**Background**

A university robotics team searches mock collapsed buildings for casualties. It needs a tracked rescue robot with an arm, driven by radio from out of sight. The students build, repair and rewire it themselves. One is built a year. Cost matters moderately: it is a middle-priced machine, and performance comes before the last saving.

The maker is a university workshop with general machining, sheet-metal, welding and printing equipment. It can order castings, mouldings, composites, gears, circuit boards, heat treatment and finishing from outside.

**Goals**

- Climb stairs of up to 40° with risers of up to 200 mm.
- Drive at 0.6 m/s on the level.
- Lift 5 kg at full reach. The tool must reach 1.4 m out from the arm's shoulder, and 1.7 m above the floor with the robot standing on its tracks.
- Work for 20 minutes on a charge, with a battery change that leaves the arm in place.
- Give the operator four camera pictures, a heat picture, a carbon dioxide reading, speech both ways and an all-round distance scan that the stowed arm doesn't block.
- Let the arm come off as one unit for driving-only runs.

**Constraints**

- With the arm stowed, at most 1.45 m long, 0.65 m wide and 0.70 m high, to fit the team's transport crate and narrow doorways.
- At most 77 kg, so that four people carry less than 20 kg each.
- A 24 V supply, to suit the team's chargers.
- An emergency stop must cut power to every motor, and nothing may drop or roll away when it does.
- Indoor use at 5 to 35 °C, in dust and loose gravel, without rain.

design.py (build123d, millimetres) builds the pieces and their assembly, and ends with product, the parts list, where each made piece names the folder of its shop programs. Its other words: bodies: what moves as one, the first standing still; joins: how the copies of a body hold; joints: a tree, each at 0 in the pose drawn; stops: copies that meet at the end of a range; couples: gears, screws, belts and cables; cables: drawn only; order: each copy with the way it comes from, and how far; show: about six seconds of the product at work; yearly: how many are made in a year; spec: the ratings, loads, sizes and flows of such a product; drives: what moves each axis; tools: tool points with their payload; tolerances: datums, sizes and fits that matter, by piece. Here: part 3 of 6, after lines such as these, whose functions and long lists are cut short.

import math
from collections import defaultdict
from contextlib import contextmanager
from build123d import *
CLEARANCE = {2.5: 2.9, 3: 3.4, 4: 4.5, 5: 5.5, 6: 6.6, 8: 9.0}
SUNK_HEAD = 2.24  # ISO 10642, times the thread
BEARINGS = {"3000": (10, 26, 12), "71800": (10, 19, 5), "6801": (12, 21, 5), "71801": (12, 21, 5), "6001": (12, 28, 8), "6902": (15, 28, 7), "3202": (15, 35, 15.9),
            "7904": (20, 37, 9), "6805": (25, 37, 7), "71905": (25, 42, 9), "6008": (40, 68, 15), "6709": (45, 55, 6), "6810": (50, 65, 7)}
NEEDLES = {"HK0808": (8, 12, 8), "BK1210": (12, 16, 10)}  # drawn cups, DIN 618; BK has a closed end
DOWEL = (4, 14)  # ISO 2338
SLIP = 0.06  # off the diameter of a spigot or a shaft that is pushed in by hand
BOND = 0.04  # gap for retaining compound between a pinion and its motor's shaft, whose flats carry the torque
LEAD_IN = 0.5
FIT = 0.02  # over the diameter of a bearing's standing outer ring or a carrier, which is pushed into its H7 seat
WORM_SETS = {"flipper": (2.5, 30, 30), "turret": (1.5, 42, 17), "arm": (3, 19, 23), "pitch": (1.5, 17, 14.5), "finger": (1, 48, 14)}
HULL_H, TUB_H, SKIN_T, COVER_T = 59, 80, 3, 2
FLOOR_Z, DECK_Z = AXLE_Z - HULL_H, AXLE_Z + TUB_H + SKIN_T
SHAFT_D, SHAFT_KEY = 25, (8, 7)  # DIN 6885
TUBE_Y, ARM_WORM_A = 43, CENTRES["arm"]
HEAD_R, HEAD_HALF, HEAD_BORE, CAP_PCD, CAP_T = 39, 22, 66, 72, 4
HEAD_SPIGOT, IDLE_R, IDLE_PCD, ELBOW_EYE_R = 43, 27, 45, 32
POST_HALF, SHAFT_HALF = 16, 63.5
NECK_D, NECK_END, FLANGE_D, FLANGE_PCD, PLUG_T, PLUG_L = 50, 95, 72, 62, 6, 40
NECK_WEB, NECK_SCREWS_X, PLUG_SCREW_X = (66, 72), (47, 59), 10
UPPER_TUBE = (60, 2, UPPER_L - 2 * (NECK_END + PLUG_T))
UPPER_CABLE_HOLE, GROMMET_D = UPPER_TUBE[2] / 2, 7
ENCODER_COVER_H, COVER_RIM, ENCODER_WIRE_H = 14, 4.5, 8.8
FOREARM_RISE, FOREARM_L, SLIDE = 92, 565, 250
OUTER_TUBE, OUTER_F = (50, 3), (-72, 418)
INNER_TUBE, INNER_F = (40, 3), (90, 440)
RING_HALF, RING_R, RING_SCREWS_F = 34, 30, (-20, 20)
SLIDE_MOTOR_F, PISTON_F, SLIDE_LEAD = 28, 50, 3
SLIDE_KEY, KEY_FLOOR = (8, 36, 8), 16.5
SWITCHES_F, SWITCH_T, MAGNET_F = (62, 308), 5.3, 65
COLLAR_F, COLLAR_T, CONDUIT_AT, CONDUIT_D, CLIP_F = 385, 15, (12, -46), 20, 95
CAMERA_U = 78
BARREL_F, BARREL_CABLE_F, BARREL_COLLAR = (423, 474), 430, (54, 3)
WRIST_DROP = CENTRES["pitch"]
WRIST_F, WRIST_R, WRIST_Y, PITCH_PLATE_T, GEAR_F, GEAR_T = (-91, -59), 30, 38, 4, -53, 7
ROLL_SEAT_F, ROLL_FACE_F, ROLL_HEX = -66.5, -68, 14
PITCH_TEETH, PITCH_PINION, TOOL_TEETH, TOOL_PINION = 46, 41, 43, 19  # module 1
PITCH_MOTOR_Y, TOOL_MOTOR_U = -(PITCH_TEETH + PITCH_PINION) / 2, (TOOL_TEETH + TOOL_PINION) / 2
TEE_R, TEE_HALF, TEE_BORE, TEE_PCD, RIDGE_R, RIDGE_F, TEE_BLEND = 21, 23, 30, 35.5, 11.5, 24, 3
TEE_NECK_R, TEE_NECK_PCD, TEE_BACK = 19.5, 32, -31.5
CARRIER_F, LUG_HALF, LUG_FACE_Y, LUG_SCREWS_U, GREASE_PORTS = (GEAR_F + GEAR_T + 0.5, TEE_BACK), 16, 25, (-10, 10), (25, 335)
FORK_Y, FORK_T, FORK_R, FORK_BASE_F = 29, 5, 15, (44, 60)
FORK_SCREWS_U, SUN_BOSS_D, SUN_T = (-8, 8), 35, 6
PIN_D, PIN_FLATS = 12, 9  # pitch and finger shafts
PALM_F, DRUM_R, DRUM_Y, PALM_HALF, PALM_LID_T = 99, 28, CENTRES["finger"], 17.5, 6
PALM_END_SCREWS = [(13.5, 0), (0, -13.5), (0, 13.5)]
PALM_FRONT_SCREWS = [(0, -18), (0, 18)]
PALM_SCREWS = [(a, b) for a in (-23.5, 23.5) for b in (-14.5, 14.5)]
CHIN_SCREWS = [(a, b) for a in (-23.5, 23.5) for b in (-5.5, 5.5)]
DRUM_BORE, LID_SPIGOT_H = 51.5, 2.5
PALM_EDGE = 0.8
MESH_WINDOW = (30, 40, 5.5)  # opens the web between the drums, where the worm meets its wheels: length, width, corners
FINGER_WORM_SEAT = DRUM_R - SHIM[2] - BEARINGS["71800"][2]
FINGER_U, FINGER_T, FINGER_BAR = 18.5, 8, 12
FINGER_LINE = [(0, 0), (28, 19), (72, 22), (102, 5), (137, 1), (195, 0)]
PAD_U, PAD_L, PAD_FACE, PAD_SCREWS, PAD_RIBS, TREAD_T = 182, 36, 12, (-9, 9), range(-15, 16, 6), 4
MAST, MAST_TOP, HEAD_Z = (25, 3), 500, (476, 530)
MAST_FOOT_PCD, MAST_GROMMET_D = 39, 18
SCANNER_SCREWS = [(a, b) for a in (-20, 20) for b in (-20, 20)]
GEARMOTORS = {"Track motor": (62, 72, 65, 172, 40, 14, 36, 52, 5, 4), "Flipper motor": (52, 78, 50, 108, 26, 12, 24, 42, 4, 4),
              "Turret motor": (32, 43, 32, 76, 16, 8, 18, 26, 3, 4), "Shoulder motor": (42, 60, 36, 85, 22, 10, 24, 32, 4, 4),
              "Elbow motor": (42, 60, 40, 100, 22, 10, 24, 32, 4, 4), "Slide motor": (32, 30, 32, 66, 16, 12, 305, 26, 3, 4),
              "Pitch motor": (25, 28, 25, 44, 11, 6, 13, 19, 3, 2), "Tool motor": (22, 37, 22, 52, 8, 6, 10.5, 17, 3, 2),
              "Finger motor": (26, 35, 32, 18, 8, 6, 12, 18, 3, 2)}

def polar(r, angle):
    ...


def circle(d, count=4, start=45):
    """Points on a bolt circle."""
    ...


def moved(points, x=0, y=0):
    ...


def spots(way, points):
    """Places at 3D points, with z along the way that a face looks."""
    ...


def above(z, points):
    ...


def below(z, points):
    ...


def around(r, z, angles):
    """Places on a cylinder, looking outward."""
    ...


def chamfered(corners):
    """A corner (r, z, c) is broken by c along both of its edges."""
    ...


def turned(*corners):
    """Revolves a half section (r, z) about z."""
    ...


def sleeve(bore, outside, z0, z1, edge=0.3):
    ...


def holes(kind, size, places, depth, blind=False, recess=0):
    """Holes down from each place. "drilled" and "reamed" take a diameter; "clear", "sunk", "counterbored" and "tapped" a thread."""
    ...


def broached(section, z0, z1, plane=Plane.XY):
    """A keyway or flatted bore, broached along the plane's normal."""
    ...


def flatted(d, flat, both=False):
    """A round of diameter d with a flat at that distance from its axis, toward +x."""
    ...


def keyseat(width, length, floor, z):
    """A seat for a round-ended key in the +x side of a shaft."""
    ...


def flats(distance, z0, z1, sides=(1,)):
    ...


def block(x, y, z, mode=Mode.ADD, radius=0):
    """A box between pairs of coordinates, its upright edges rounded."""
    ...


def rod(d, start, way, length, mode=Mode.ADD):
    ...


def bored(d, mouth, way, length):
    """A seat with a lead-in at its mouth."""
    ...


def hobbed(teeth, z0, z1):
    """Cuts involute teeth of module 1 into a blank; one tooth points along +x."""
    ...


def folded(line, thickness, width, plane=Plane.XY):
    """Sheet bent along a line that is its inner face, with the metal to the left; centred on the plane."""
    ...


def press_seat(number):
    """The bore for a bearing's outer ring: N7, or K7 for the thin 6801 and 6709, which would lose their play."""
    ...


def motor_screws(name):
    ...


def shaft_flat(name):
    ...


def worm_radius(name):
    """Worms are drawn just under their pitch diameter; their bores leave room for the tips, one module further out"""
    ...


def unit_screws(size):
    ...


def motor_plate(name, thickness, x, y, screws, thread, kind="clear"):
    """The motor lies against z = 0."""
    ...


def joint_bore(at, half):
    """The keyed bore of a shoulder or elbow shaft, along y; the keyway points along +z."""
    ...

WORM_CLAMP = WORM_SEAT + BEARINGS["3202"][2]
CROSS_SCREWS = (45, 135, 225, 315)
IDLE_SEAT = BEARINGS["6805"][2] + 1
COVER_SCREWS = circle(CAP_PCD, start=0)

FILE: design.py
def make_bearing_cap():
    """Its flange lies on z = 0; the 71905 bearing sits in a boss that clears the worm. The tapped holes take the encoder's cover, or screws that jack the cap off."""
    seat, spigot = press_seat("71905") / 2, (HEAD_BORE - SLIP) / 2
    with BuildPart() as cap:
        turned((seat, -10, LEAD_IN), (seat + 3.5, -10, LEAD_IN), (seat + 3.5, -3), (spigot, -3, LEAD_IN), (spigot, 0), (HEAD_R + 1, 0), (HEAD_R + 1, CAP_T, 0.3), (18, CAP_T, 0.3), (18, -1), (seat, -1))
        holes("sunk", 3, above(CAP_T, circle(CAP_PCD)), CAP_T)
        holes("tapped", 3, above(CAP_T, COVER_SCREWS), CAP_T)
    return cap.part


def make_bearing_sleeve():
    """Between the neck's web and the outer ring of the worm's bearing; its waist clears the neck's screws."""
    r, end = (BEARINGS["3202"][1] - SLIP) / 2, NECK_WEB[0]
    with BuildPart() as ring:
        turned((r - 3, WORM_CLAMP, 0.3), (r, WORM_CLAMP, 0.3), (r, WORM_CLAMP + 2.5), (r - 1.2, WORM_CLAMP + 2.5), (r - 1.2, end - 3), (r, end - 3), (r, end, 0.3), (r - 3, end, 0.3))
    return ring.part


FLANGE_SCREWS = [polar(FLANGE_PCD / 2, a) for a in (40, 120, 240, 320)]


def make_neck():
    """Along the worm's axis, measured from the joint's: a socket for the head's spigot, which carries the bending, and a web for the gearmotor."""
    r, bore, pilot = NECK_D / 2, HEAD_SPIGOT / 2, GEARMOTORS["Elbow motor"][4] / 2
    with BuildPart() as neck:
        turned((bore, HEAD_R, 1), (r, HEAD_R, 0.3), (r, NECK_END - 7), (r + 2, NECK_END - 5), (FLANGE_D / 2, NECK_END - 5, LEAD_IN), (FLANGE_D / 2, NECK_END, 0.3), (r, NECK_END, 0.3),
               (r, NECK_END - 2), (bore, NECK_END - 2, LEAD_IN), (bore, NECK_WEB[1]), (pilot, NECK_WEB[1], 0.3), (pilot, NECK_WEB[0]), (bore, NECK_WEB[0]))
        holes("sunk", 4, below(NECK_WEB[0], motor_screws("Elbow motor")), NECK_WEB[1] - NECK_WEB[0])
        holes("clear", 4, above(NECK_END, FLANGE_SCREWS), 5)
        for x in NECK_SCREWS_X:
            holes("drilled", 4.1, around(r, x, CROSS_SCREWS), r - bore + 0.5)
    return neck.part


def make_tube_plug():
    """Its flange starts on z = 0. The long spigot is bonded in the tube and carries the bending; the gearmotor passes through it."""
    spigot, pilot, bore, end = UPPER_TUBE[0] / 2 - UPPER_TUBE[1] - 0.1, (NECK_D - SLIP) / 2, HEAD_SPIGOT / 2 + 0.5, PLUG_T + PLUG_L
    with BuildPart() as plug:
        turned((bore, -1.5, LEAD_IN), (pilot, -1.5, 0.3), (pilot, 0), (FLANGE_D / 2, 0, 0.3), (FLANGE_D / 2, PLUG_T, LEAD_IN), (spigot, PLUG_T), (spigot, end, 1),
               (spigot - 2, end), (spigot - 2, PLUG_T + 2 * PLUG_SCREW_X), (spigot - 4, PLUG_T + 2 * PLUG_SCREW_X - 4), (spigot - 4, PLUG_T), (bore, PLUG_T))
        holes("tapped", 4, below(0, FLANGE_SCREWS), PLUG_T)
        holes("tapped", 4, around(spigot, PLUG_T + PLUG_SCREW_X, CROSS_SCREWS), 4.5)
    return plug.part


def tube(outside, wall, z0, z1):
    turned((outside / 2 - wall, z0), (outside / 2, z0), (outside / 2, z1), (outside / 2 - wall, z1))


def make_upper_tube():
    d, wall, length = UPPER_TUBE
    with BuildPart() as piece:
        tube(d, wall, 0, length)
        for z in (PLUG_SCREW_X, length - PLUG_SCREW_X):
            holes("drilled", 4.1, around(d / 2, z, CROSS_SCREWS), wall + 1)
        holes("drilled", 24, around(d / 2, UPPER_CABLE_HOLE, [270]), wall + 4)
        holes("drilled", GROMMET_D, around(d / 2, UPPER_CABLE_HOLE, [180]), wall + 1)
    return piece.part


POST_KEY_L, ARM_KEY_L, ARM_WHEEL_L = 32, 22, 24


def make_joint_shaft():
    r = SHAFT_D / 2 - 0.01
    with BuildPart() as shaft:
        turned((0, -SHAFT_HALF), (r, -SHAFT_HALF, 1), (r, SHAFT_HALF, 1), (0, SHAFT_HALF))
        keyseat(SHAFT_KEY[0], POST_KEY_L, SHAFT_D / 2 - 4, 0)
        for z in (-TUBE_Y, TUBE_Y):
            keyseat(SHAFT_KEY[0], ARM_KEY_L + SHAFT_KEY[0], SHAFT_D / 2 - 4, z)
        holes("tapped", 6, below(-SHAFT_HALF, [(0, 0)]) + above(SHAFT_HALF, [(0, 0)]), 13, blind=True)
    return shaft.part


JOINT_SPACER_L = TUBE_Y - HEAD_HALF + 1 - POST_HALF


def make_joint_spacer():
    with BuildPart() as ring:
        sleeve(SHAFT_D + 0.2, 30, 0, JOINT_SPACER_L)
    return ring.part


def make_idle_spacer():
    """On the shaft, from the elbow bracket to the idle head's bearing."""
    with BuildPart() as ring:
        sleeve(SHAFT_D + 0.2, 29, 0, TUBE_Y + HEAD_HALF - IDLE_SEAT - POST_HALF)
    return ring.part


END_WASHER_T = CAP_T + 1


def make_end_washer():
    with BuildPart() as washer:
        turned((CLEARANCE[6] / 2, 0), (14.4, 0), (14.4, 2), (17.5, 2), (17.5, END_WASHER_T, LEAD_IN), (CLEARANCE[6] / 2, END_WASHER_T))
    return washer.part


def make_encoder_cover():
    """A ribbed cup over the joint's output encoder."""
    with BuildPart() as cover:
        turned((22, 0), (HEAD_R + 1, 0), (HEAD_R + 1, COVER_RIM), (26, COVER_RIM), (26, ENCODER_COVER_H, 1), (0, ENCODER_COVER_H), (0, ENCODER_COVER_H - 2.5), (22, ENCODER_COVER_H - 2.5))
        with Locations((0, 0, COVER_RIM)), PolarLocations(26, 24, 7.5):
            Box(1.6, 2.4, ENCODER_COVER_H - COVER_RIM - 1.5, align=(Align.CENTER, Align.CENTER, Align.MIN))
        holes("clear", 3, above(COVER_RIM, COVER_SCREWS), COVER_RIM)
        holes("drilled", 5, around(27, ENCODER_WIRE_H, [0]), 6)
    return cover.part


# ================================================================ forearm

RING_SCREWS = (0, 60, 300)


def make_elbow_bracket():
    """In (u, y, f): a ring round the forearm tube, on a stem down to the elbow's shaft."""
    with BuildPart() as bracket:
        with BuildSketch(Plane.XY.offset(-RING_HALF)) as end_view:
            Circle(RING_R)
            Rectangle(FOREARM_RISE + RING_HALF, 2 * POST_HALF, align=(Align.MAX, Align.CENTER))
            fillet(end_view.vertices().filter_by(lambda v: -RING_R < v.X < 0), 8)
            Circle(OUTER_TUBE[0] / 2 + 0.05, mode=Mode.SUBTRACT)
        extrude(amount=2 * RING_HALF)
        with BuildSketch(Plane.XZ) as side_view:
            Rectangle(2 * RING_HALF + 4, 2 * RING_HALF)
            Polygon((-RING_HALF - 2, -RING_HALF), (-RING_HALF - 2, RING_HALF), (-48, 20), (-FOREARM_RISE, 20), (-FOREARM_RISE, -20), (-48, -20), align=None)
            with Locations((-FOREARM_RISE, 0)):
                Circle(ELBOW_EYE_R)
            fillet(side_view.vertices().filter_by(lambda v: -70 < v.X < -40), 7)
        extrude(amount=RING_R, both=True, mode=Mode.INTERSECT)
        joint_bore((-FOREARM_RISE, 0), POST_HALF)
        for f in RING_SCREWS_F:
            holes("clear", 3, around(RING_R, f, RING_SCREWS), 6)
    return bracket.part


SLIDE_PLUG_T, BUSH_F = 10, (COLLAR_F, OUTER_F[1])
SLIDE_PLUG_SCREWS, END_SCREWS = (90, 270), (45, 135, 225, 315)
TAIL_GROMMET_D, TAIL_CABLE = 8, below(-7, [(-11, 0)])  # for the slide motor's lead
TAIL_SCREW_F, KEY_F = OUTER_F[0] + 5, (PISTON_F + INNER_F[0]) / 2
SWITCH_ANGLE = 110


def make_outer_tube():
    """The slot in its underside guides the slide's key and ends its travel."""
    d, wall = OUTER_TUBE
    with BuildPart() as piece:
        tube(d, wall, *OUTER_F)
        with BuildSketch(Plane.YZ.offset(-d / 2)):
            with Locations((0, KEY_F + SLIDE / 2)):
                SlotOverall(SLIDE + SLIDE_KEY[1] + 0.1, SLIDE_KEY[0] + 0.1, rotation=90)
        extrude(amount=wall + 2, mode=Mode.SUBTRACT)
        for f in RING_SCREWS_F:
            holes("tapped", 3, around(d / 2, f, RING_SCREWS), wall + 1)
        holes("clear", 3, around(d / 2, SLIDE_MOTOR_F + SLIDE_PLUG_T / 2 + 7, SLIDE_PLUG_SCREWS) + around(d / 2, TAIL_SCREW_F, END_SCREWS), wall + 1)
        holes("tapped", 3, around(d / 2, COLLAR_F + COLLAR_T / 2, COLLAR_SCREWS), wall + 1)
        holes("tapped", 3, [place for f in SWITCHES_F for place in around(d / 2, f, [SWITCH_ANGLE])], wall + 1)
    return piece.part


COLLAR_SCREWS = (90, 180)
TUBE_BORE_R = OUTER_TUBE[0] / 2 - OUTER_TUBE[1]


def make_tail_cap():
    r = TUBE_BORE_R - 0.1
    with BuildPart() as cap:
        turned((0, -7), (26, -7, 1.5), (26, 0, 0.3), (r, 0), (r, 10, LEAD_IN), (16.5, 10), (16.5, -4), (0, -4))
        holes("tapped", 3, around(r, TAIL_SCREW_F - OUTER_F[0], END_SCREWS), 6)
        holes("drilled", TAIL_GROMMET_D, TAIL_CABLE, 3)
    return cap.part


def make_slide_plug():
    """Holds the slide's gearmotor in the outer tube."""
    r, end = TUBE_BORE_R - 0.1, SLIDE_PLUG_T + 6
    with BuildPart() as plug:
        sleeve(GEARMOTORS["Slide motor"][4], 2 * r, 0, end, LEAD_IN)
        holes("sunk", 3, above(end, motor_screws("Slide motor")), end)
        holes("tapped", 3, around(r, SLIDE_PLUG_T / 2 + 7, SLIDE_PLUG_SCREWS), 8, blind=True)
    return plug.part


KEY_SCREWS_F, KEY_RECESS = (KEY_F - 10, KEY_F + 10), 5
INNER_SCREW_F = INNER_F[0] + 10


def make_piston():
    """Runs in the outer tube, joins the nut to the inner tube, and holds the key in a pocket."""
    r, spigot = TUBE_BORE_R - 0.1, INNER_TUBE[0] / 2 - INNER_TUBE[1] - 0.1
    with BuildPart() as piston:
        turned((11, PISTON_F, LEAD_IN), (r, PISTON_F, LEAD_IN), (r, INNER_F[0], LEAD_IN), (spigot, INNER_F[0]), (spigot, INNER_F[0] + 20, 1), (11, INNER_F[0] + 20))
        with BuildSketch(Plane.YZ.offset(-KEY_FLOOR)), Locations((0, KEY_F)):
            SlotOverall(SLIDE_KEY[1] + 0.04, SLIDE_KEY[0] + 0.04, rotation=90)
        extrude(amount=-SLIDE_KEY[2], mode=Mode.SUBTRACT)
        holes("tapped", 3, below(PISTON_F, circle(30)), 8, blind=True)
        holes("tapped", 3, [place for f in KEY_SCREWS_F for place in around(KEY_FLOOR, f, [180])], 6)
        holes("tapped", 3, around(spigot, INNER_SCREW_F, END_SCREWS), 7)
        holes("drilled", 4.9, around(r, MAGNET_F, [SWITCH_ANGLE]), 3.4, blind=True)
    return piston.part


def make_slide_key():
    """A long acetal shoe that runs in the outer tube's slot."""
    with BuildPart() as key:
        with BuildSketch():
            SlotOverall(SLIDE_KEY[1], SLIDE_KEY[0])
        extrude(amount=SLIDE_KEY[2])
        holes("counterbored", 3, above(SLIDE_KEY[2], [(f - KEY_F, 0) for f in KEY_SCREWS_F]), SLIDE_KEY[2], recess=KEY_RECESS)
    return key.part

BARREL_SCREW_F = (INNER_F[1] - 8, BARREL_F[1] - 8)
ROLL_SCREW_Z = BARREL_SCREW_F[1] - FOREARM_L - ROLL_FACE_F


def make_inner_tube():
    """The roll motor's lead slides into the slot in its end as the wrist goes on."""
    d, wall = INNER_TUBE
    with BuildPart() as piece:
        tube(d, wall, *INNER_F)
        holes("clear", 3, around(d / 2, INNER_SCREW_F, END_SCREWS), wall + 1)
        holes("tapped", 3, around(d / 2, BARREL_SCREW_F[0], END_SCREWS), wall + 1)
        with BuildSketch(Plane.XZ.offset(-d / 2)):
            SlotCenterPoint((0, INNER_F[1]), (0, BARREL_CABLE_F), GROMMET_D)
        extrude(amount=wall + 1, mode=Mode.SUBTRACT)
    return piece.part


def make_slide_bush():
    """The tips of the collar's screws stand in its two holes and keep it in the tube."""
    bore = INNER_TUBE[0] / 2 + 0.1
    with BuildPart() as bush:
        turned((bore, BUSH_F[0], LEAD_IN), (TUBE_BORE_R + 0.04, BUSH_F[0], LEAD_IN), (TUBE_BORE_R + 0.04, BUSH_F[1]), (OUTER_TUBE[0] / 2, BUSH_F[1]), (OUTER_TUBE[0] / 2, BUSH_F[1] + 4, LEAD_IN), (bore, BUSH_F[1] + 4, LEAD_IN))
        holes("clear", 3, around(TUBE_BORE_R + 0.04, COLLAR_F + COLLAR_T / 2, COLLAR_SCREWS), 2.5)
    return bush.part


LUG_Y, LUG_U, LUG_SCREW_U = 17, 42, 35
SLIDE_DRIVER, SLIDE_DRIVER_SCREWS = (30, 32, 20), [(0, -5), (0, 5)]  # on the collar's lug, inside the camera's stand
SLIDE_DRIVER_AT = Plane((LUG_U, 0, COLLAR_T / 2), x_dir=(0, 0, 1), z_dir=(1, 0, 0)).location


def make_collar():
    """Round the outer tube's mouth, with a lug for the camera and an ear for the conduit."""
    with BuildPart() as collar:
        with BuildSketch() as outline:
            Circle(RING_R + 1)
            Rectangle(LUG_U, 2 * LUG_Y, align=(Align.MIN, Align.CENTER))
            with Locations((CONDUIT_AT[0], CONDUIT_AT[1] + 11)):
                RectangleRounded(28, 54, 3)
            fillet(outline.vertices().filter_by(lambda v: 0 < math.hypot(v.X, v.Y) - RING_R < 2 and v.X < RING_R), 3.5)
        extrude(amount=COLLAR_T)
        rod(OUTER_TUBE[0] + 0.3, (0, 0, 0), (0, 0, 1), COLLAR_T, Mode.SUBTRACT)
        rod(22, (*CONDUIT_AT, 0), (0, 0, 1), COLLAR_T, Mode.SUBTRACT)
        holes("clear", 3, around(RING_R + 1, COLLAR_T / 2, COLLAR_SCREWS), 7)
        holes("tapped", 3, [SLIDE_DRIVER_AT * place for place in above(0, SLIDE_DRIVER_SCREWS)], 6, blind=True)
        for sign in (-1, 1):
            holes("tapped", 3, spots((0, sign, 0), [(LUG_SCREW_U, sign * LUG_Y, z) for z in (4, COLLAR_T - 4)]), 7.5, blind=True)
    return collar.part


ARM_CAMERA = (40, 36, 38)


def make_camera_stand():
    """Bent in (u, y) over the collar's lug."""
    with BuildPart() as stand:
        folded([(LUG_SCREW_U - 5, LUG_Y), (CAMERA_U - COVER_T, LUG_Y), (CAMERA_U - COVER_T, -LUG_Y), (LUG_SCREW_U - 5, -LUG_Y)], COVER_T, 30)
        for sign in (-1, 1):
            holes("clear", 3, spots((0, sign, 0), [(LUG_SCREW_U, sign * (LUG_Y + COVER_T), z - COLLAR_T / 2) for z in (4, COLLAR_T - 4)]), COVER_T)
        holes("clear", 3, spots((1, 0, 0), [(CAMERA_U, 0, z) for z, _ in unit_screws(ARM_CAMERA)]), COVER_T)
    return stand.part


def make_wrist_barrel():
    """Slides over the inner tube and holds the roll motor; the wrist bracket's bearings ride on its nose."""
    r, bore, nose, end = OUTER_TUBE[0] / 2, INNER_TUBE[0] / 2 + 0.05, BEARINGS["6709"][0] / 2 - 0.01, FOREARM_L + ROLL_SEAT_F
    collar_r, face = BARREL_COLLAR[0] / 2, BARREL_F[1] - 0.6
    with BuildPart() as barrel:
        turned((bore, BARREL_F[0], LEAD_IN), (r, BARREL_F[0], 1), (r, face - BARREL_COLLAR[1]), (collar_r, face - BARREL_COLLAR[1], 0.3), (collar_r, face, 0.3), (nose + 1.4, face),
               (nose + 1.4, BARREL_F[1]), (nose, BARREL_F[1]), (nose, end, LEAD_IN), (bore, end, LEAD_IN))
        holes("clear", 3, around(r, BARREL_SCREW_F[0], END_SCREWS), 5.5)
        holes("drilled", 4.1, around(r, BARREL_SCREW_F[1], END_SCREWS), 5.5)
        holes("drilled", GROMMET_D, around(r, BARREL_CABLE_F, [90]), 5.5)
    return barrel.part


# ================================================================ wrist

PITCH_PLATE_SCREWS = [polar(24, a) for a in (0, 130, 180)]
WRIST_DRIVER, WRIST_DRIVER_SCREWS = (44, 40, 15), [(-3, -10), (15, 10)]
WRIST_DRIVER_AT = Plane((6, WRIST_Y, WRIST_F[1] - WRIST_DRIVER[0] / 2), x_dir=(0, 0, 1), z_dir=(0, 1, 0)).location
LUG_F, ARM_U, ARM_RECESS = sum(CARRIER_F) / 2, (-LUG_HALF, 22), 6.5


def lug_places(y, us):
    return spots((0, 1, 0), [(u, y, LUG_F) for u in us])


def make_wrist_bracket():
    """In (u, y, f). It rolls on two 6709 bearings, driven by the hexagon in its front wall; its arm reaches round the pitch gear and carries the T housing."""
    (back, front), seat, inner, end = WRIST_F, press_seat("6709"), WRIST_R - 0.5, TEE_BACK + 2
    with BuildPart() as bracket:
        with BuildSketch(Plane.XY.offset(back)):
            Circle(WRIST_R)
            Polygon((0, 0), (WRIST_R, 0), (WRIST_R, 30), (ARM_U[1], WRIST_Y), (ARM_U[0], WRIST_Y), polar(WRIST_R, 155), align=None)
        extrude(amount=front - back)
        with BuildSketch(Plane.YZ.offset(ARM_U[0])) as arm:
            Polygon((LUG_FACE_Y, front - 1), (WRIST_Y, front - 1), (WRIST_Y, end - 3), (WRIST_Y - 3, end), (LUG_FACE_Y, end), (LUG_FACE_Y, CARRIER_F[0]), (inner, CARRIER_F[0]), (inner, front),
                    (LUG_FACE_Y, front), align=None)
            fillet(arm.vertices().filter_by(lambda v: abs(v.X - inner) < 0.01), 4.2)
        extrude(amount=ARM_U[1] - ARM_U[0])
        bored(seat, (0, 0, back), (0, 0, 1), ROLL_SEAT_F - back)
        rod(seat - 4, (0, 0, back), (0, 0, 1), ROLL_SEAT_F + 1 - back, Mode.SUBTRACT)
        rod(ROLL_HEX - 0.2, (0, 0, back), (0, 0, 1), front - back, Mode.SUBTRACT)
        with BuildSketch() as hexagon:
            RegularPolygon(ROLL_HEX / 2 + 0.02, 6, major_radius=False)
        broached(hexagon.sketch, ROLL_SEAT_F + 1, front)
        holes("tapped", 3, above(front, PITCH_PLATE_SCREWS), front - ROLL_SEAT_F - 1)
        holes("tapped", 3, [WRIST_DRIVER_AT * place for place in above(0, WRIST_DRIVER_SCREWS)], 7.5, blind=True)
        holes("counterbored", 6, lug_places(WRIST_Y, LUG_SCREWS_U), WRIST_Y - LUG_FACE_Y, recess=ARM_RECESS)
        holes("reamed", DOWEL[0], lug_places(WRIST_Y, [0]), WRIST_Y - LUG_FACE_Y)
    return bracket.part


def make_roll_spacer():
    """Between the outer rings of the bracket's two bearings."""
    _, outside, width = BEARINGS["6709"]
    with BuildPart() as spacer:
        sleeve(outside - 4, outside - SLIP, width, ROLL_SEAT_F - WRIST_F[0] - width)
    return spacer.part


def make_pitch_plate():
    with BuildPart() as plate:
        with BuildSketch():
            Circle(28.5)
            with Locations((0, PITCH_MOTOR_Y)):
                Circle(20)
            Polygon(polar(28.5, -11), polar(28.5, 191), *moved([polar(20, 191), polar(20, -11)], 0, PITCH_MOTOR_Y), align=None)
            with Locations((0, LUG_FACE_Y)):
                Rectangle(60, 10, align=(Align.CENTER, Align.MIN), mode=Mode.SUBTRACT)
            Circle(16.5, mode=Mode.SUBTRACT)
            with Locations((0, PITCH_MOTOR_Y)):
                Circle(GEARMOTORS["Pitch motor"][4] / 2 + 0.1, mode=Mode.SUBTRACT)
        extrude(amount=PITCH_PLATE_T)
        holes("sunk", 3, above(PITCH_PLATE_T, PITCH_PLATE_SCREWS + moved(motor_screws("Pitch motor"), 0, PITCH_MOTOR_Y)), PITCH_PLATE_T)
    return plate.part


PITCH_SEAT = (TEE_BACK + 2, TEE_BACK + 2 + BEARINGS["3000"][2])  # the worm's locating bearing
PITCH_NEEDLE_F, PITCH_FLAT = 11, 4
TEE_NECK_SCREWS = circle(TEE_NECK_PCD, start=0)


def make_pitch_worm():
    """Bought. The gear's screw clamps it to its double-row bearing; its far end floats in a needle bearing, and is thinner than its root, so it screws in past the wheel."""
    r, journal, (tip_d, _, tip_l), back = worm_radius("pitch"), BEARINGS["3000"][0] / 2, NEEDLES["HK0808"], GEAR_F + 0.2
    end = PITCH_NEEDLE_F + tip_l - 0.5
    with BuildPart() as worm:
        turned((0, back), (journal, back, 0.3), (journal, PITCH_SEAT[1]), (journal + 1.3, PITCH_SEAT[1]), (journal + 1.3, -8), (r, -8), (r, 8), (tip_d / 2, 9), (tip_d / 2, end, LEAD_IN), (0, end))
        flats(PITCH_FLAT, back, GEAR_F + GEAR_T + 0.5, (-1, 1))
        rod(4, (0, 0, back), (0, 0, 1), 12, Mode.SUBTRACT)
    return worm.part


def make_worm_spacer():
    """Between the pitch gear and the inner ring of the worm's bearing."""
    with BuildPart() as spacer:
        sleeve(BEARINGS["3000"][0] + 0.2, 14, GEAR_F + GEAR_T, PITCH_SEAT[0])
    return spacer.part


def make_tee_carrier():
    """The back of the T housing's neck: its spigot holds the worm's bearing in, and its lug bolts to the bracket's arm. Two screws plug its grease ports."""
    back, front = CARRIER_F
    with BuildPart() as ring:
        with BuildSketch(Plane.XY.offset(back)) as outline:
            Circle(TEE_NECK_R)
            Rectangle(2 * LUG_HALF, LUG_FACE_Y, align=(Align.CENTER, Align.MIN))
            fillet(outline.vertices().filter_by(lambda v: 1 < v.Y < TEE_NECK_R), 7)
        extrude(amount=front - back)
        rod(BEARINGS["3000"][1] - SLIP, (0, 0, front), (0, 0, 1), PITCH_SEAT[0] - front)
        rod(19, (0, 0, back), (0, 0, 1), PITCH_SEAT[0] - back, Mode.SUBTRACT)
        holes("sunk", 3, below(back, TEE_NECK_SCREWS), front - back)
        holes("tapped", 6, lug_places(LUG_FACE_Y, LUG_SCREWS_U), 11, blind=True)
        holes("reamed", DOWEL[0], lug_places(LUG_FACE_Y, [0]), 5.5, blind=True)
        holes("tapped", 3, around(TEE_NECK_R, LUG_F, GREASE_PORTS), 10.5)
    return ring.part


def gear(teeth, bore, thickness):
    turned((bore / 2, 0), (teeth / 2 + 1, 0), (teeth / 2 + 1, thickness), (bore / 2, thickness))
    hobbed(teeth, 0, thickness)


def make_pitch_gear():
    with BuildPart() as wheel:
        gear(PITCH_TEETH, 7.8, GEAR_T)
        broached(flatted(BEARINGS["3000"][0] + 0.04, PITCH_FLAT + 0.02, True), 0, GEAR_T)
    return wheel.part


def pinion_bore(motor, thickness):
    broached(flatted(GEARMOTORS[motor][5] + BOND, shaft_flat(motor) + BOND / 2), 0, thickness)


def make_pitch_pinion():
    with BuildPart() as wheel:
        gear(PITCH_PINION, 4.6, GEAR_T)
        pinion_bore("Pitch motor", GEAR_T)
        holes("drilled", 6.5, above(GEAR_T, circle(22, 5, 0)), GEAR_T)
    return wheel.part


def make_tool_gear():
    """Bonded on the fork base's boss, whose flats carry the torque."""
    with BuildPart() as wheel:
        gear(TOOL_TEETH, 2 * BASE_HALF - 0.4, SUN_T)
        broached(flatted(SUN_BOSS_D + BOND, BASE_HALF + BOND / 2, True), 0, SUN_T)
    return wheel.part


def make_tool_pinion():
    with BuildPart() as wheel:
        gear(TOOL_PINION, 4.6, SUN_T)
        pinion_bore("Tool motor", SUN_T)
    return wheel.part


def neck_section():
    """Half of the neck that runs out into a capped ridge, in (r, f)."""
    with BuildSketch() as section:
        Polygon(*chamfered([(0, TEE_BACK), (TEE_NECK_R, TEE_BACK), (TEE_NECK_R, -19), (RIDGE_R, -4), (RIDGE_R, RIDGE_F, 2.5), (0, RIDGE_F)]), align=None)
        fillet(section.vertices().filter_by(lambda v: TEE_BACK < v.Y < 0), 10)
    return section.face()


def tee_skin():
    """A barrel along y, blended into the neck that lies over it."""
    with BuildPart() as skin:
        add(Solid.revolve(Plane.XZ * neck_section(), 360, Axis.Z).moved(Pos(WRIST_DROP, 0, 0)))
        rod(2 * TEE_R, (0, -TEE_HALF, 0), (0, 1, 0), 2 * TEE_HALF)
        seam = skin.edges().filter_by(lambda e: e.geom_type not in (GeomType.LINE, GeomType.CIRCLE) and abs(math.hypot((e @ 0.4).X, (e @ 0.4).Z) - TEE_R) < 0.01)
        fillet(seam, TEE_BLEND)
    return skin.part


def tee_cap_screws(side, lift=0):
    return spots((0, side, 0), [(u, side * (TEE_HALF + lift), f) for u, f in circle(TEE_PCD)])


def make_tee_housing():
    """In (u, y, f) about the pitch axis; the worm lies in the roll axis above it."""
    mouth, (module, _, worm_d), (_, needle_d, needle_l) = (WRIST_DROP, 0, TEE_BACK), WORM_SETS["pitch"], NEEDLES["HK0808"]
    with BuildPart() as housing:
        add(tee_skin())
        for side in (-1, 1):
            bored(TEE_BORE, (0, side * TEE_HALF, 0), (0, -side, 0), 2 * TEE_HALF)
        bored(BEARINGS["3000"][1] + FIT, mouth, (0, 0, 1), PITCH_SEAT[1] - TEE_BACK)
        rod(worm_d + 2 * module + 0.5, mouth, (0, 0, 1), PITCH_NEEDLE_F - 1 - TEE_BACK, Mode.SUBTRACT)
        bored(needle_d - 0.02, (WRIST_DROP, 0, PITCH_NEEDLE_F - 1), (0, 0, 1), needle_l + 1)
        holes("tapped", 2.5, tee_cap_screws(1) + tee_cap_screws(-1), 6, blind=True)
        holes("tapped", 3, below(TEE_BACK, moved(TEE_NECK_SCREWS, WRIST_DROP)), 7, blind=True)
    return housing.part


TEE_CAP_T = 3


def make_tee_cap():
    seat, spigot = press_seat("6801") / 2, (TEE_BORE - SLIP) / 2
    with BuildPart() as cap:
        turned((seat, -6, 0.3), (spigot, -6, 0.3), (spigot, 0), (TEE_R, 0), (TEE_R, TEE_CAP_T, 0.3), (8.5, TEE_CAP_T), (8.5, -1), (seat, -1))
        holes("clear", 2.5, above(TEE_CAP_T, circle(TEE_PCD)), TEE_CAP_T)
    return cap.part


def flatted_pin(shoulder, end, pin):
    """A shaft with two ground flats and a tapped hole at each end, and a cross hole for its worm wheel's pin."""
    with BuildPart() as shaft:
        turned((0, -end), (PIN_D / 2, -end, 0.3), (PIN_D / 2, end, 0.3), (0, end))
        flats(PIN_FLATS / 2, shoulder, end, (-1, 1))
        flats(PIN_FLATS / 2, -end, -shoulder, (-1, 1))
        holes("tapped", 4, below(-end, [(0, 0)]) + above(end, [(0, 0)]), 10.2, blind=True)
        holes("reamed", 4, around(PIN_D / 2, pin, [0]), PIN_D)
    return shaft.part


PITCH_PIN_Y, FINGER_PIN_U = 11, 8


def make_pitch_shaft():
    return flatted_pin(FORK_Y, FORK_Y + FORK_T - 0.2, PITCH_PIN_Y)


def make_finger_shaft():
    return flatted_pin(FINGER_U, FINGER_U + FINGER_T - 0.2, FINGER_PIN_U)


FORK_SPACER_L = FORK_Y - TEE_HALF + 1


def make_fork_spacer():
    with BuildPart() as ring:
        sleeve(PIN_D + 0.2, 14.8, 0, FORK_SPACER_L, 0.2)
    return ring.part


FORK_SCREW_F, BASE_HALF = sum(FORK_BASE_F) / 2, FORK_R + 1
TOOL_SEATS = (FORK_BASE_F[0] + 1, FORK_BASE_F[1] + SUN_T)  # the outer faces of the two bearings


def make_fork_plate():
    """In (u, f)."""
    with BuildPart() as plate:
        with BuildSketch():
            Circle(FORK_R)
            Rectangle(2 * FORK_R, FORK_BASE_F[1], align=(Align.CENTER, Align.MIN))
            with Locations((0, 28)):
                RectangleRounded(16, 22, 5, mode=Mode.SUBTRACT)
        extrude(amount=FORK_T)
        holes("drilled", 8.8, above(FORK_T, [(0, 0)]), FORK_T)
        broached(flatted(PIN_D + 0.04, PIN_FLATS / 2 + 0.02, True), 0, FORK_T)
        holes("sunk", 4, above(FORK_T, [(u, FORK_SCREW_F) for u in FORK_SCREWS_U]), FORK_T)
    return plate.part


def make_fork_base():
    """Its boss carries the tool gear, and holds the front bearing well ahead of the rear one."""
    (back, front), seat, width = FORK_BASE_F, press_seat("6902"), BEARINGS["6902"][2]
    with BuildPart() as base:
        block((-BASE_HALF, BASE_HALF), (-FORK_Y, FORK_Y), FORK_BASE_F)
        extrude(Plane.XY.offset(front) * flatted(SUN_BOSS_D, BASE_HALF, True), SUN_T)
        rod(seat - 4, (0, 0, back), (0, 0, 1), TOOL_SEATS[1] - back, Mode.SUBTRACT)
        bored(seat, (0, 0, back), (0, 0, 1), TOOL_SEATS[0] + width - back)
        bored(seat, (0, 0, TOOL_SEATS[1]), (0, 0, -1), width)
        for sign in (-1, 1):
            holes("tapped", 4, spots((0, sign, 0), [(u, sign * FORK_Y, FORK_SCREW_F) for u in FORK_SCREWS_U]), 8.2, blind=True)
    return base.part


PALM_BACK, SPINDLE_WASHER_T = PALM_F - DRUM_R, 3
SPINDLE_END = TOOL_SEATS[0] + 0.04  # the washer takes up only the bearings' own play


def make_tool_spindle():
    r = BEARINGS["6902"][0] / 2
    with BuildPart() as spindle:
        turned((0, SPINDLE_END), (r, SPINDLE_END, LEAD_IN), (r, TOOL_SEATS[1]), (r + 1.8, TOOL_SEATS[1]), (r + 1.8, PALM_BACK - 4), (17.4, PALM_BACK - 4), (17.4, PALM_BACK), (7.5, PALM_BACK), (7.5, PALM_BACK - 1), (0, PALM_BACK - 1))
        holes("tapped", 5, below(SPINDLE_END, [(0, 0)]), 11, blind=True)
        holes("sunk", 3, below(PALM_BACK - 4, PALM_END_SCREWS), 4)
    return spindle.part


def make_spindle_washer():
    with BuildPart() as washer:
        cone = SUNK_HEAD * 5 / 2
        turned((CLEARANCE[5] / 2, 0), (9.5, 0, 0.3), (9.5, SPINDLE_WASHER_T, 0.3), (cone, SPINDLE_WASHER_T), (CLEARANCE[5] / 2, SPINDLE_WASHER_T - cone + CLEARANCE[5] / 2))
    return washer.part


# ================================================================ gripper; its pieces lie in (f, y, u) about the middle of the palm

DRUMS = [(0, -DRUM_Y), (0, DRUM_Y)]
PALM_SPLIT = PALM_LID_T - PALM_HALF


def palm_seats(face, way):
    """6801 seats with a lip outside."""
    for x, y in DRUMS:
        bored(press_seat("6801"), (x, y, face), (0, 0, way), 5)
        rod(17, (x, y, face), (0, 0, way), PALM_LID_T, Mode.SUBTRACT)


def make_palm():
    """Two drums for the finger wheels, with the worm between them."""
    with BuildPart() as palm:
        with BuildSketch(Plane.XY.offset(PALM_SPLIT)):
            SlotCenterToCenter(2 * DRUM_Y, 2 * DRUM_R, rotation=90)
        extrude(amount=PALM_HALF - PALM_SPLIT)
        chamfer(palm.edges().group_by(Axis.Z)[-1], PALM_EDGE)
        for x, y in DRUMS:
            bored(DRUM_BORE, (x, y, PALM_SPLIT), (0, 0, 1), -2 * PALM_SPLIT)
        with BuildSketch(Plane.XY.offset(PALM_SPLIT)):
            RectangleRounded(*MESH_WINDOW)
        extrude(amount=-2 * PALM_SPLIT, mode=Mode.SUBTRACT)
        palm_seats(-PALM_SPLIT, 1)
        rod(16.5, (-DRUM_R, 0, 0), (1, 0, 0), 2 * DRUM_R, Mode.SUBTRACT)
        for sign in (-1, 1):
            bored(BEARINGS["71800"][1] + FIT, (sign * DRUM_R, 0, 0), (-sign, 0, 0), DRUM_R - FINGER_WORM_SEAT)
        holes("tapped", 3, above(PALM_HALF, PALM_SCREWS), 7, blind=True)
        holes("tapped", 3, below(PALM_SPLIT, PALM_SCREWS), 7, blind=True)
        holes("tapped", 3, spots((-1, 0, 0), [(-DRUM_R, y, u) for u, y in PALM_END_SCREWS]), 5, blind=True)
        holes("tapped", 3, spots((1, 0, 0), [(DRUM_R, y, u) for u, y in PALM_FRONT_SCREWS]), 7.5)
    return palm.part


def make_palm_lid():
    """A spigot in each drum lines the finger shaft's bearings up, and takes the grip's side load off the screws."""
    with BuildPart() as lid:
        with BuildSketch(Plane.XY.offset(-PALM_HALF)):
            SlotCenterToCenter(2 * DRUM_Y, 2 * DRUM_R, rotation=90)
        extrude(amount=PALM_LID_T)
        for x, y in DRUMS:
            rod(DRUM_BORE - SLIP, (x, y, PALM_SPLIT), (0, 0, 1), LID_SPIGOT_H)
            rod(DRUM_BORE - 6.5, (x, y, PALM_SPLIT), (0, 0, 1), LID_SPIGOT_H, Mode.SUBTRACT)
        palm_seats(PALM_SPLIT, -1)
        holes("clear", 3, below(-PALM_HALF, PALM_SCREWS), PALM_LID_T)
        holes("tapped", 3, below(-PALM_HALF, CHIN_SCREWS), PALM_LID_T)
    return lid.part


FINGER_PLATE_T = 4


def make_finger_motor_plate():
    """Takes the worm's thrust to a screw on each side of the motor."""
    return motor_plate("Finger motor", FINGER_PLATE_T, (-12, PALM_HALF), (-21, 21), PALM_FRONT_SCREWS, 3)


SHELL_TOP, NOSE_TOP, NOSE_END, NOSE_Y, SHELL_WALL = 56, 44, 88, 26, 3
NOSE_START, WRAP_U = DRUM_R + 0.5, 47.5
GRILLE_F, GRILLE_SCREWS, ROOF_SCREW = 47, [(-12, -14.5), (12, 14.5)], (-13, 0)  # the leads from the spiral wrap are tied to the boss of the roof's screw
NOSE_CAMERA, NOSE_SCREW_Y, CAMERA_LEAD = (74, 30), 24.2, (-14.5, 24)
ROOF_F, ROOF_STEP, NOSE_FLAT_Y, BAY_F = (-7, 16), 1, 18, 63
SHELL_SEATS = {30: (42, PALM_SCREWS[:2]), 20: (32.5, PALM_SCREWS[2:])}  # by the screws' length: their seat and their places; the rear ones stand on an open ledge, and the front ones lie in wells


def make_gripper_shell():
    """Covers the tool motor and the finger motor; its waist leaves room for the fingers' roots."""
    back, waist, shoulder, nose_f, ledge = -DRUM_R - SHELL_WALL, 18.3, FINGER_U + FINGER_T + 4.5, GRILLE_F - 16.5, SHELL_SEATS[30][0]
    with BuildPart() as shell:
        with BuildSketch(Plane.XZ):
            Polygon((back, PALM_HALF), (NOSE_START, PALM_HALF), (NOSE_START, 0), (NOSE_END, 0), (NOSE_END, 34), (NOSE_END - 10, NOSE_TOP), (nose_f, NOSE_TOP), (ROOF_F[1], SHELL_TOP), (ROOF_F[0], SHELL_TOP),
                    (ROOF_F[0] - 2, SHELL_TOP - ROOF_STEP), (back + 1, SHELL_TOP - ROOF_STEP), (back, SHELL_TOP - ROOF_STEP - 1), align=None)
        extrude(amount=32, both=True)
        with BuildSketch(Plane.XY.offset(-1)):
            Polygon((back, -32), (20, -32), (44, -NOSE_Y - 3), (NOSE_END, -NOSE_Y + 1), (NOSE_END, NOSE_Y - 1), (44, NOSE_Y + 3), (20, 32), (back, 32), align=None)
        extrude(amount=SHELL_TOP + 2, mode=Mode.INTERSECT)
        for side in (-1, 1):
            with BuildSketch(Plane.XY.offset(PALM_HALF)):
                Polygon((back, side * waist), (14, side * waist), (34, side * NOSE_Y), (NOSE_END, side * (NOSE_Y - 2)), (NOSE_END, side * 40), (back, side * 40), align=None)
            extrude(amount=shoulder - PALM_HALF, mode=Mode.SUBTRACT)
            with BuildSketch(Plane.YZ.offset(back)):
                Polygon((side * 33, SHELL_TOP - 9), (side * 33, SHELL_TOP + 1), (side * 27, SHELL_TOP + 1), align=None)
            extrude(amount=70, mode=Mode.SUBTRACT)
            for f, y, u in ((ROOF_F[1], 27.5, SHELL_TOP), (nose_f, NOSE_FLAT_Y, NOSE_TOP)):  # the roof's cheeks run in toward the grille
                with BuildSketch(Plane.YZ.offset(f)):
                    Polygon((side * (y - 1.5), u + 1), (side * (y + 18), u - 12), (side * (y + 18), u + 1), align=None)
            loft(ruled=True, mode=Mode.SUBTRACT)
            with BuildSketch(Plane.YZ.offset(nose_f)):
                Polygon((side * (NOSE_FLAT_Y - 1.5), NOSE_TOP + 1), (side * (NOSE_FLAT_Y + 18), NOSE_TOP - 12), (side * (NOSE_FLAT_Y + 18), NOSE_TOP + 1), align=None)
            extrude(amount=BAY_F - nose_f, dir=(1, 0, 0), mode=Mode.SUBTRACT)
            with BuildSketch(Plane.XY.offset(ledge)):
                Polygon((back, side * 10.5), (-19, side * 10.5), (-19, side * 19), (-10, side * 33), (back, side * 33), align=None)
            extrude(amount=SHELL_TOP - ledge, dir=(0, 0, 1), mode=Mode.SUBTRACT)
        block((-DRUM_R, 26), (-11.6, 11.6), (0, ledge - 2.5), Mode.SUBTRACT)
        block((14, 26), (-11.6, 11.6), (0, 44), Mode.SUBTRACT)
        block((-16.8, 18), (SHELL_WALL - waist, waist - SHELL_WALL), (0, 44), Mode.SUBTRACT)  # the leads drop past the tool motor here
        block((26, 36), (-11.5, 11.5), (0, TOOL_MOTOR_U + 11.4), Mode.SUBTRACT)
        rod(GEARMOTORS["Tool motor"][2] + 0.8, (NOSE_END, 0, TOOL_MOTOR_U), (-1, 0, 0), NOSE_END - 26, Mode.SUBTRACT)  # the motor slides in through the camera's bay
        with BuildSketch(Plane.XY.offset(shoulder + 3)):
            half = [(-DRUM_R, 8.3), (-16.8, 8.3), (-16.8, 18), (-11.5, 26), (14, 26)]
            Polygon(*[(f, -y) for f, y in half], *half[::-1], align=None)
        extrude(amount=SHELL_TOP - SHELL_WALL - shoulder - 3, mode=Mode.SUBTRACT)
        block((NOSE_START, NOSE_END - 2), (-21.5, 21.5), (0, PALM_HALF + 0.5), Mode.SUBTRACT)
        block((NOSE_START, 60), (-18, 18), (0, NOSE_TOP - 5), Mode.SUBTRACT)
        block((BAY_F, NOSE_END), (-17.2, 17.2), (PALM_HALF + 2.5, NOSE_TOP), Mode.SUBTRACT)
        rod(24, (GRILLE_F, 0, 30), (0, 0, 1), 20, Mode.SUBTRACT)
        rod(GEARMOTORS["Tool motor"][4] + 0.3, (back, 0, TOOL_MOTOR_U), (1, 0, 0), SHELL_WALL, Mode.SUBTRACT)
        rod(10.5, (back, 0, WRAP_U), (1, 0, 0), SHELL_WALL, Mode.SUBTRACT)
        rod(3.5, (58, *CAMERA_LEAD), (1, 0, 0), 6, Mode.SUBTRACT)
        holes("sunk", 3, spots((-1, 0, 0), [(back, y, TOOL_MOTOR_U + u) for u, y in motor_screws("Tool motor")]), SHELL_WALL)
        for seat, places in SHELL_SEATS.values():
            holes("counterbored", 3, above(SHELL_TOP, places), SHELL_TOP - PALM_HALF, recess=SHELL_TOP - seat)
        rod(6.4, (*ROOF_SCREW, SHELL_TOP - SHELL_WALL), (0, 0, -1), 5)
        holes("drilled", 2.3, above(NOSE_TOP, moved(GRILLE_SCREWS, GRILLE_F)) + above(SHELL_TOP - ROOF_STEP, [ROOF_SCREW]), 8)
        for side in (-1, 1):
            holes("counterbored", 3, spots((0, side, 0), [(NOSE_CAMERA[0], side * 30, NOSE_CAMERA[1] + 5)]), 13, recess=30 - NOSE_SCREW_Y)
    return shell.part


def make_grille():
    with BuildPart() as grille:
        block((-16, 16), (-NOSE_FLAT_Y, NOSE_FLAT_Y), (0, 2), radius=2)
        with BuildSketch():
            with Locations(*[polar(4.2 * (k + 0.5), 45) for k in range(-3, 3)]):
                Rectangle(2.2, 40, rotation=45)
            Circle(13, mode=Mode.INTERSECT)
        extrude(amount=2, mode=Mode.SUBTRACT)
        holes("clear", 3, above(2, GRILLE_SCREWS), 2)
    return grille.part


def make_nose_camera():
    """Bought: a block with a round lens barrel that looks along +x, and a screw hole in each side."""
    with BuildPart() as camera:
        block((-9, 6), (-17.2, 17.2), (-9, 11), radius=2)
        rod(19, (0, 0, 1), (1, 0, 0), 18)
        chamfer(camera.edges().group_by(Axis.X)[-1], 1.5)
        rod(12, (15, 0, 1), (1, 0, 0), 3, Mode.SUBTRACT)
        rod(3.5, (13, -4, 8), (0, 0, 1), 3.5)  # the lens's locking screw
        for side in (-1, 1):
            rod(3, (0, side * 17.2, 5), (0, -side, 0), 8, Mode.SUBTRACT)
    return camera.part


CHIN_U, CHIN_WALL = -42, 2.5
CHIN_UNITS = {"Thermal camera": ((24, 18, 18), (NOSE_END - CHIN_WALL - 12, -10)), "Lamp": ((24, 16, 16), (NOSE_END - CHIN_WALL - 12, 11)), "Gas sensor": ((26, 32, 14), (43, 0))}


def make_gripper_chin():
    """The lower cover; the thermal camera and the lamp look through its front."""
    waist, floor = 18.3, CHIN_U + CHIN_WALL
    with BuildPart() as chin:
        with BuildSketch(Plane.XZ):
            Polygon((-DRUM_R, -PALM_HALF), (-DRUM_R, -32), (10, CHIN_U), (NOSE_END, CHIN_U), (NOSE_END, -0.3), (NOSE_START, -0.3), (NOSE_START, -PALM_HALF), align=None)
        extrude(amount=NOSE_Y, both=True)
        with BuildSketch(Plane.XY.offset(CHIN_U)):
            Polygon((-DRUM_R, -waist), (14, -waist), (34, -NOSE_Y), (NOSE_END, 2 - NOSE_Y), (NOSE_END, NOSE_Y - 2), (34, NOSE_Y), (14, waist), (-DRUM_R, waist), align=None)
        extrude(amount=-CHIN_U, mode=Mode.INTERSECT)
        block((NOSE_START, NOSE_END - CHIN_WALL + 0.3), (-21.5, 21.5), (floor, 0), Mode.SUBTRACT)
        block((-18, 18), (-15, 15), (-30, 0), Mode.SUBTRACT)
        for f, y in PALM_SCREWS:  # room for the heads of the lid's own screws
            block((f - 5.5, f + 5.5), sorted((math.copysign(abs(y) - 3.5, y), math.copysign(NOSE_Y, y))), (-PALM_HALF - 3.5, -PALM_HALF), Mode.SUBTRACT)
        for name, (size, (f, y)) in CHIN_UNITS.items():
            holes("clear", 3, below(CHIN_U, moved(unit_screws(size), f, y)), CHIN_WALL)
            if name != "Gas sensor":
                rod(12, (NOSE_END, y, floor + size[2] / 2), (-1, 0, 0), CHIN_WALL, Mode.SUBTRACT)
        holes("counterbored", 3, below(CHIN_U, CHIN_SCREWS), -CHIN_U - PALM_HALF, recess=-CHIN_U - PALM_HALF - 5)
    return chin.part


FINGER_POSTS = FINGER_LINE[3:5]


def make_finger_plate():
    with BuildPart() as plate:
        with BuildSketch():
            for a, b in zip(FINGER_LINE, FINGER_LINE[1:]):
                SlotCenterPoint(((a[0] + b[0]) / 2, (a[1] + b[1]) / 2), b, FINGER_BAR)
            Circle(12)
            with Locations(*FINGER_POSTS):
                Circle(10)
        extrude(amount=FINGER_T)
        holes("drilled", 8.8, above(FINGER_T, [(0, 0)]), FINGER_T)
        broached(flatted(PIN_D + 0.04, PIN_FLATS / 2 + 0.02, True), 0, FINGER_T)
        holes("clear", 4, above(FINGER_T, FINGER_POSTS), FINGER_T)
        holes("clear", 3, above(FINGER_T, [(PAD_U + u, 0) for u in PAD_SCREWS]), FINGER_T)
    return plate.part


def make_finger_post():
    with BuildPart() as post:
        turned((0, -FINGER_U), (10, -FINGER_U, LEAD_IN), (10, FINGER_U, LEAD_IN), (0, FINGER_U))
        holes("tapped", 4, below(-FINGER_U, [(0, 0)]) + above(FINGER_U, [(0, 0)]), 11, blind=True)
    return post.part


def make_finger_pad():
    """Ribbed on its back; its flat face takes the rubber tread."""
    with BuildPart() as pad:
        block((-PAD_L / 2, PAD_L / 2), (TREAD_T - PAD_FACE, 6), (-FINGER_U, FINGER_U))
        for z in PAD_RIBS:
            block((3 - PAD_L / 2, PAD_L / 2 - 3), (4.5, 6), (z - 1.5, z + 1.5), Mode.SUBTRACT)
        holes("drilled", 2.3, above(FINGER_U, [(u, 0) for u in PAD_SCREWS]) + below(-FINGER_U, [(u, 0) for u in PAD_SCREWS]), 10, blind=True)
    return pad.part


def make_finger_tread():
    """Bought: studded rubber."""
    teeth = [(PAD_L / 2 - 2 * k, -PAD_FACE + 2 * (1 - k % 2)) for k in range(PAD_L // 2 + 1)]
    with BuildPart() as tread:
        with BuildSketch():
            Polygon((-PAD_L / 2, TREAD_T - PAD_FACE), (PAD_L / 2, TREAD_T - PAD_FACE), *teeth, align=None)
        extrude(amount=FINGER_U, both=True)
        for z in PAD_RIBS:
            block((-PAD_L / 2, PAD_L / 2), (-PAD_FACE, 2 - PAD_FACE), (z - 1, z + 1), Mode.SUBTRACT)
    return tread.part


# ================================================================ mast

MAST_SCREW_Z = (18, MAST_TOP - DECK_Z - 12)


def make_mast_foot():
    bore = MAST[0] / 2 + 0.05
    with BuildPart() as foot:
        turned((9, 0), (24.5, 0), (24.5, 8, LEAD_IN), (bore + 3, 8), (bore + 3, 30, LEAD_IN), (bore, 30, LEAD_IN), (bore, 4), (9, 4))
        holes("tapped", 4, below(0, circle(MAST_FOOT_PCD)), 8)
        holes("clear", 3, around(bore + 3, MAST_SCREW_Z[0], (90, 270)), 4)
    return foot.part


def make_mast():
    with BuildPart() as mast:
        tube(*MAST, 4, MAST_TOP - DECK_Z)
        for z in MAST_SCREW_Z:
            holes("tapped", 3, around(MAST[0] / 2, z, (90, 270)), MAST[1] + 1)
    return mast.part


HEAD_H = HEAD_Z[1] - HEAD_Z[0]
SIDE_CAMERA, SIDE_CAMERA_AT = (34, 38, 32), (-11, -50, HEAD_H + 8)
REAR_CAMERA, REAR_CAMERA_AT = (32, 28, 28), (56, 0, HEAD_H - 14)


def make_sensor_head():
    """Sits on the mast: a table for the scanner, a hood for the side camera and a shelf for the rear one."""
    x, y, z = SIDE_CAMERA_AT
    with BuildPart() as head:
        with BuildSketch():
            Circle(19)
        with BuildSketch(Plane.XY.offset(26)):
            RectangleRounded(70, 66, 14)
        loft()
        block((-35, 35), (-33, 33), (26, HEAD_H), radius=14)
        block((x - 24, x + 24), (y - 19, -30.5), (HEAD_H - 8, z + 37), radius=4)
        block((x - 19.5, x + 19.5), (y - 19, y + 17.3), (z, z + 33), Mode.SUBTRACT)
        block((30, REAR_CAMERA_AT[0] + 18), (-17, 17), (REAR_CAMERA_AT[2] - 4, REAR_CAMERA_AT[2]), radius=3)
        rod(MAST[0] + 0.3, (0, 0, 0), (0, 0, 1), MAST_TOP - HEAD_Z[0], Mode.SUBTRACT)
        rod(20, (0, 0, 0), (0, 0, 1), HEAD_H, Mode.SUBTRACT)
        block((-14, 14), (-26, 26), (30, HEAD_H), Mode.SUBTRACT, 4)
        rod(5, (x, y + 4, z + 10), (-1, 0, 0), 25, Mode.SUBTRACT)
        holes("counterbored", 3, below(0, SCANNER_SCREWS), HEAD_H, recess=HEAD_H - 6)
        holes("counterbored", 3, below(HEAD_H - 8, [(x, y + b) for b, _ in unit_screws(SIDE_CAMERA)]), 16, recess=10)
        holes("clear", 3, below(REAR_CAMERA_AT[2] - 4, moved(unit_screws(REAR_CAMERA), REAR_CAMERA_AT[0])), 4)
        holes("counterbored", 3, around(32, MAST_SCREW_Z[1] + DECK_Z - HEAD_Z[0], (90, 270)), 20, recess=14.5)
    return head.part


# ================================================================ where each copy lies, what it moves with, and when it goes in

PLACES, BODIES, JOINS, ORDER, JOINTS, COUPLES, DRIVES = defaultdict(list), defaultdict(list, hull=[]), [], [], [], [], []
BENCH = {"frame": Location(), "body": "hull", "steps": ORDER}
GROUPS = []
X, Y, Z = Vector(1, 0, 0), Vector(0, 1, 0), Vector(0, 0, 1)
FLIP = Rot(180, 0, 0)


@contextmanager
def within(place=Location(), body=None):
    """Places and directions inside are local to this frame, and copies belong to this body."""
    before = dict(BENCH)
    BENCH.update(frame=before["frame"] * place, body=body or before["body"])
    yield
    BENCH.update(frame=before["frame"], body=before["body"])


def point(*at):
    return [round(v, 3) for v in (BENCH["frame"] * Pos(*at)).position]


def direction(way):
    return [round(b - a, 5) for a, b in zip(BENCH["frame"].position, (BENCH["frame"] * Pos(way)).position)]

def step(names, way, travel=60):
    """way: where the copies come from; a list of moves; or None for a chain that is laid round its wheels and closed with its connecting link."""
    if way is None:
        how = {"in_place": "wound"}
    elif isinstance(way, list):
        how = {"path": [direction(move) for move in way]}
    else:
        how = {"from": direction(way), "travel": travel}
    BENCH["steps"].append({"put": names, **how})


@contextmanager
def group(name, way, travel=100):
    """What is put inside is built aside, and then goes in as one."""
    name = f"{name} {sum(g.rpartition(' ')[0] == name for g in GROUPS) + 1}"
    GROUPS.append(name)
    outer, BENCH["steps"] = BENCH["steps"], []
    yield
    ORDER.append({"group": name, "steps": BENCH["steps"]})
    BENCH["steps"] = outer
    step(["@" + name], way, travel)


def copy(piece, place=Location(), body=None):
    PLACES[piece].append(BENCH["frame"] * place)
    name = f"{piece}-{len(PLACES[piece])}"
    BODIES[body or BENCH["body"]].append(name)
    return name


# Pressed inner rings (k5), keys (P9), dowel pins (m6) and wrapped bushes (H7) get their interference from those limits, and are drawn line to line
def put(piece, place=Location(), way=Z, travel=60, body=None, pressed=None):
    name = copy(piece, place, body)
    step([name], way, travel)
    if pressed:
        JOINS.append([name, pressed, "press"])
    return name


def put_all(piece, places, travel=30, body=None):
    """Each copy comes along its own z; those that come the same way go in together."""
    by_way, names = defaultdict(list), []
    for place in places:
        names.append(copy(piece, place, body))
        by_way[tuple(round(v, 5) + 0 for v in Plane(place).z_dir)].append(names[-1])
    for way, together in by_way.items():
        step(together, Vector(way), travel)
    return names


def screws(kind, m, length, places, body=None):
    return put_all(f"{kind} screw M{m}x{length}" if kind != "Tapping" else "Tapping screw", places, length + 4, body)


def bearing(number, z, way, inner, outer, shaft=None, seat=None, at=(0, 0), travel=80):
    """Both rings from z upward; inner and outer are their bodies, shaft and seat what they are pressed to."""
    rings = [copy(f"Bearing {number} {which}", Pos(*at, z), body) for which, body in (("inner", inner), ("outer", outer))]
    step(rings, way, travel)
    JOINS.extend([ring, other, "press"] for ring, other in zip(rings, (shaft, seat)) if other)
    return rings


def dowels(host, places):
    """Driven in flush with each place."""
    JOINS.extend([name, host, "press"] for name in put_all("Dowel", [place * Pos(0, 0, -DOWEL[1]) for place in places], DOWEL[1] + 4))


def gearmotor(name, place, rotor, way=None, travel=60, turn=0):
    """Case and output shaft, put in from behind; the shaft stands at that turn."""
    both = [copy(name, place), copy(name + " shaft", place * Rot(0, 0, turn), rotor)]
    step(both, way or -Plane(place).z_dir, travel)
    return both


def hinge(name, on, at, axis, limits=None, **more):
    JOINTS.append({"name": name, "type": "hinge", "on": on, "moves": name, "at": point(*at), "axis": direction(axis), **({"range": limits} if limits else {}), **more})


def drive(joint, motor, rated, peak, speed, **more):
    DRIVES.append({"joint": joint, "by": motor, "rated": rated, "peak": peak, "speed": speed, **more})


def couple(follows, driver, between, **how):
    COUPLES.append({"follows": follows, "drive": driver, "between": between, **how})


def panel_part(piece, place, thickness, nut="Panel nut M22"):
    with within(place):
        name = put(piece)
        put(nut, Pos(0, 0, -thickness) * FLIP, -Z, 40)
    return name


def worm_couple(name, worm_joint, joint, worm, wheel):
    couple(worm_joint, joint, [worm, wheel], ratio=WORM_SETS[name][1], unit=True)


def fit_grommet(wall, place, piece="Grommet"):
    put(piece, place, Plane(place).z_dir, 8, pressed=wall)
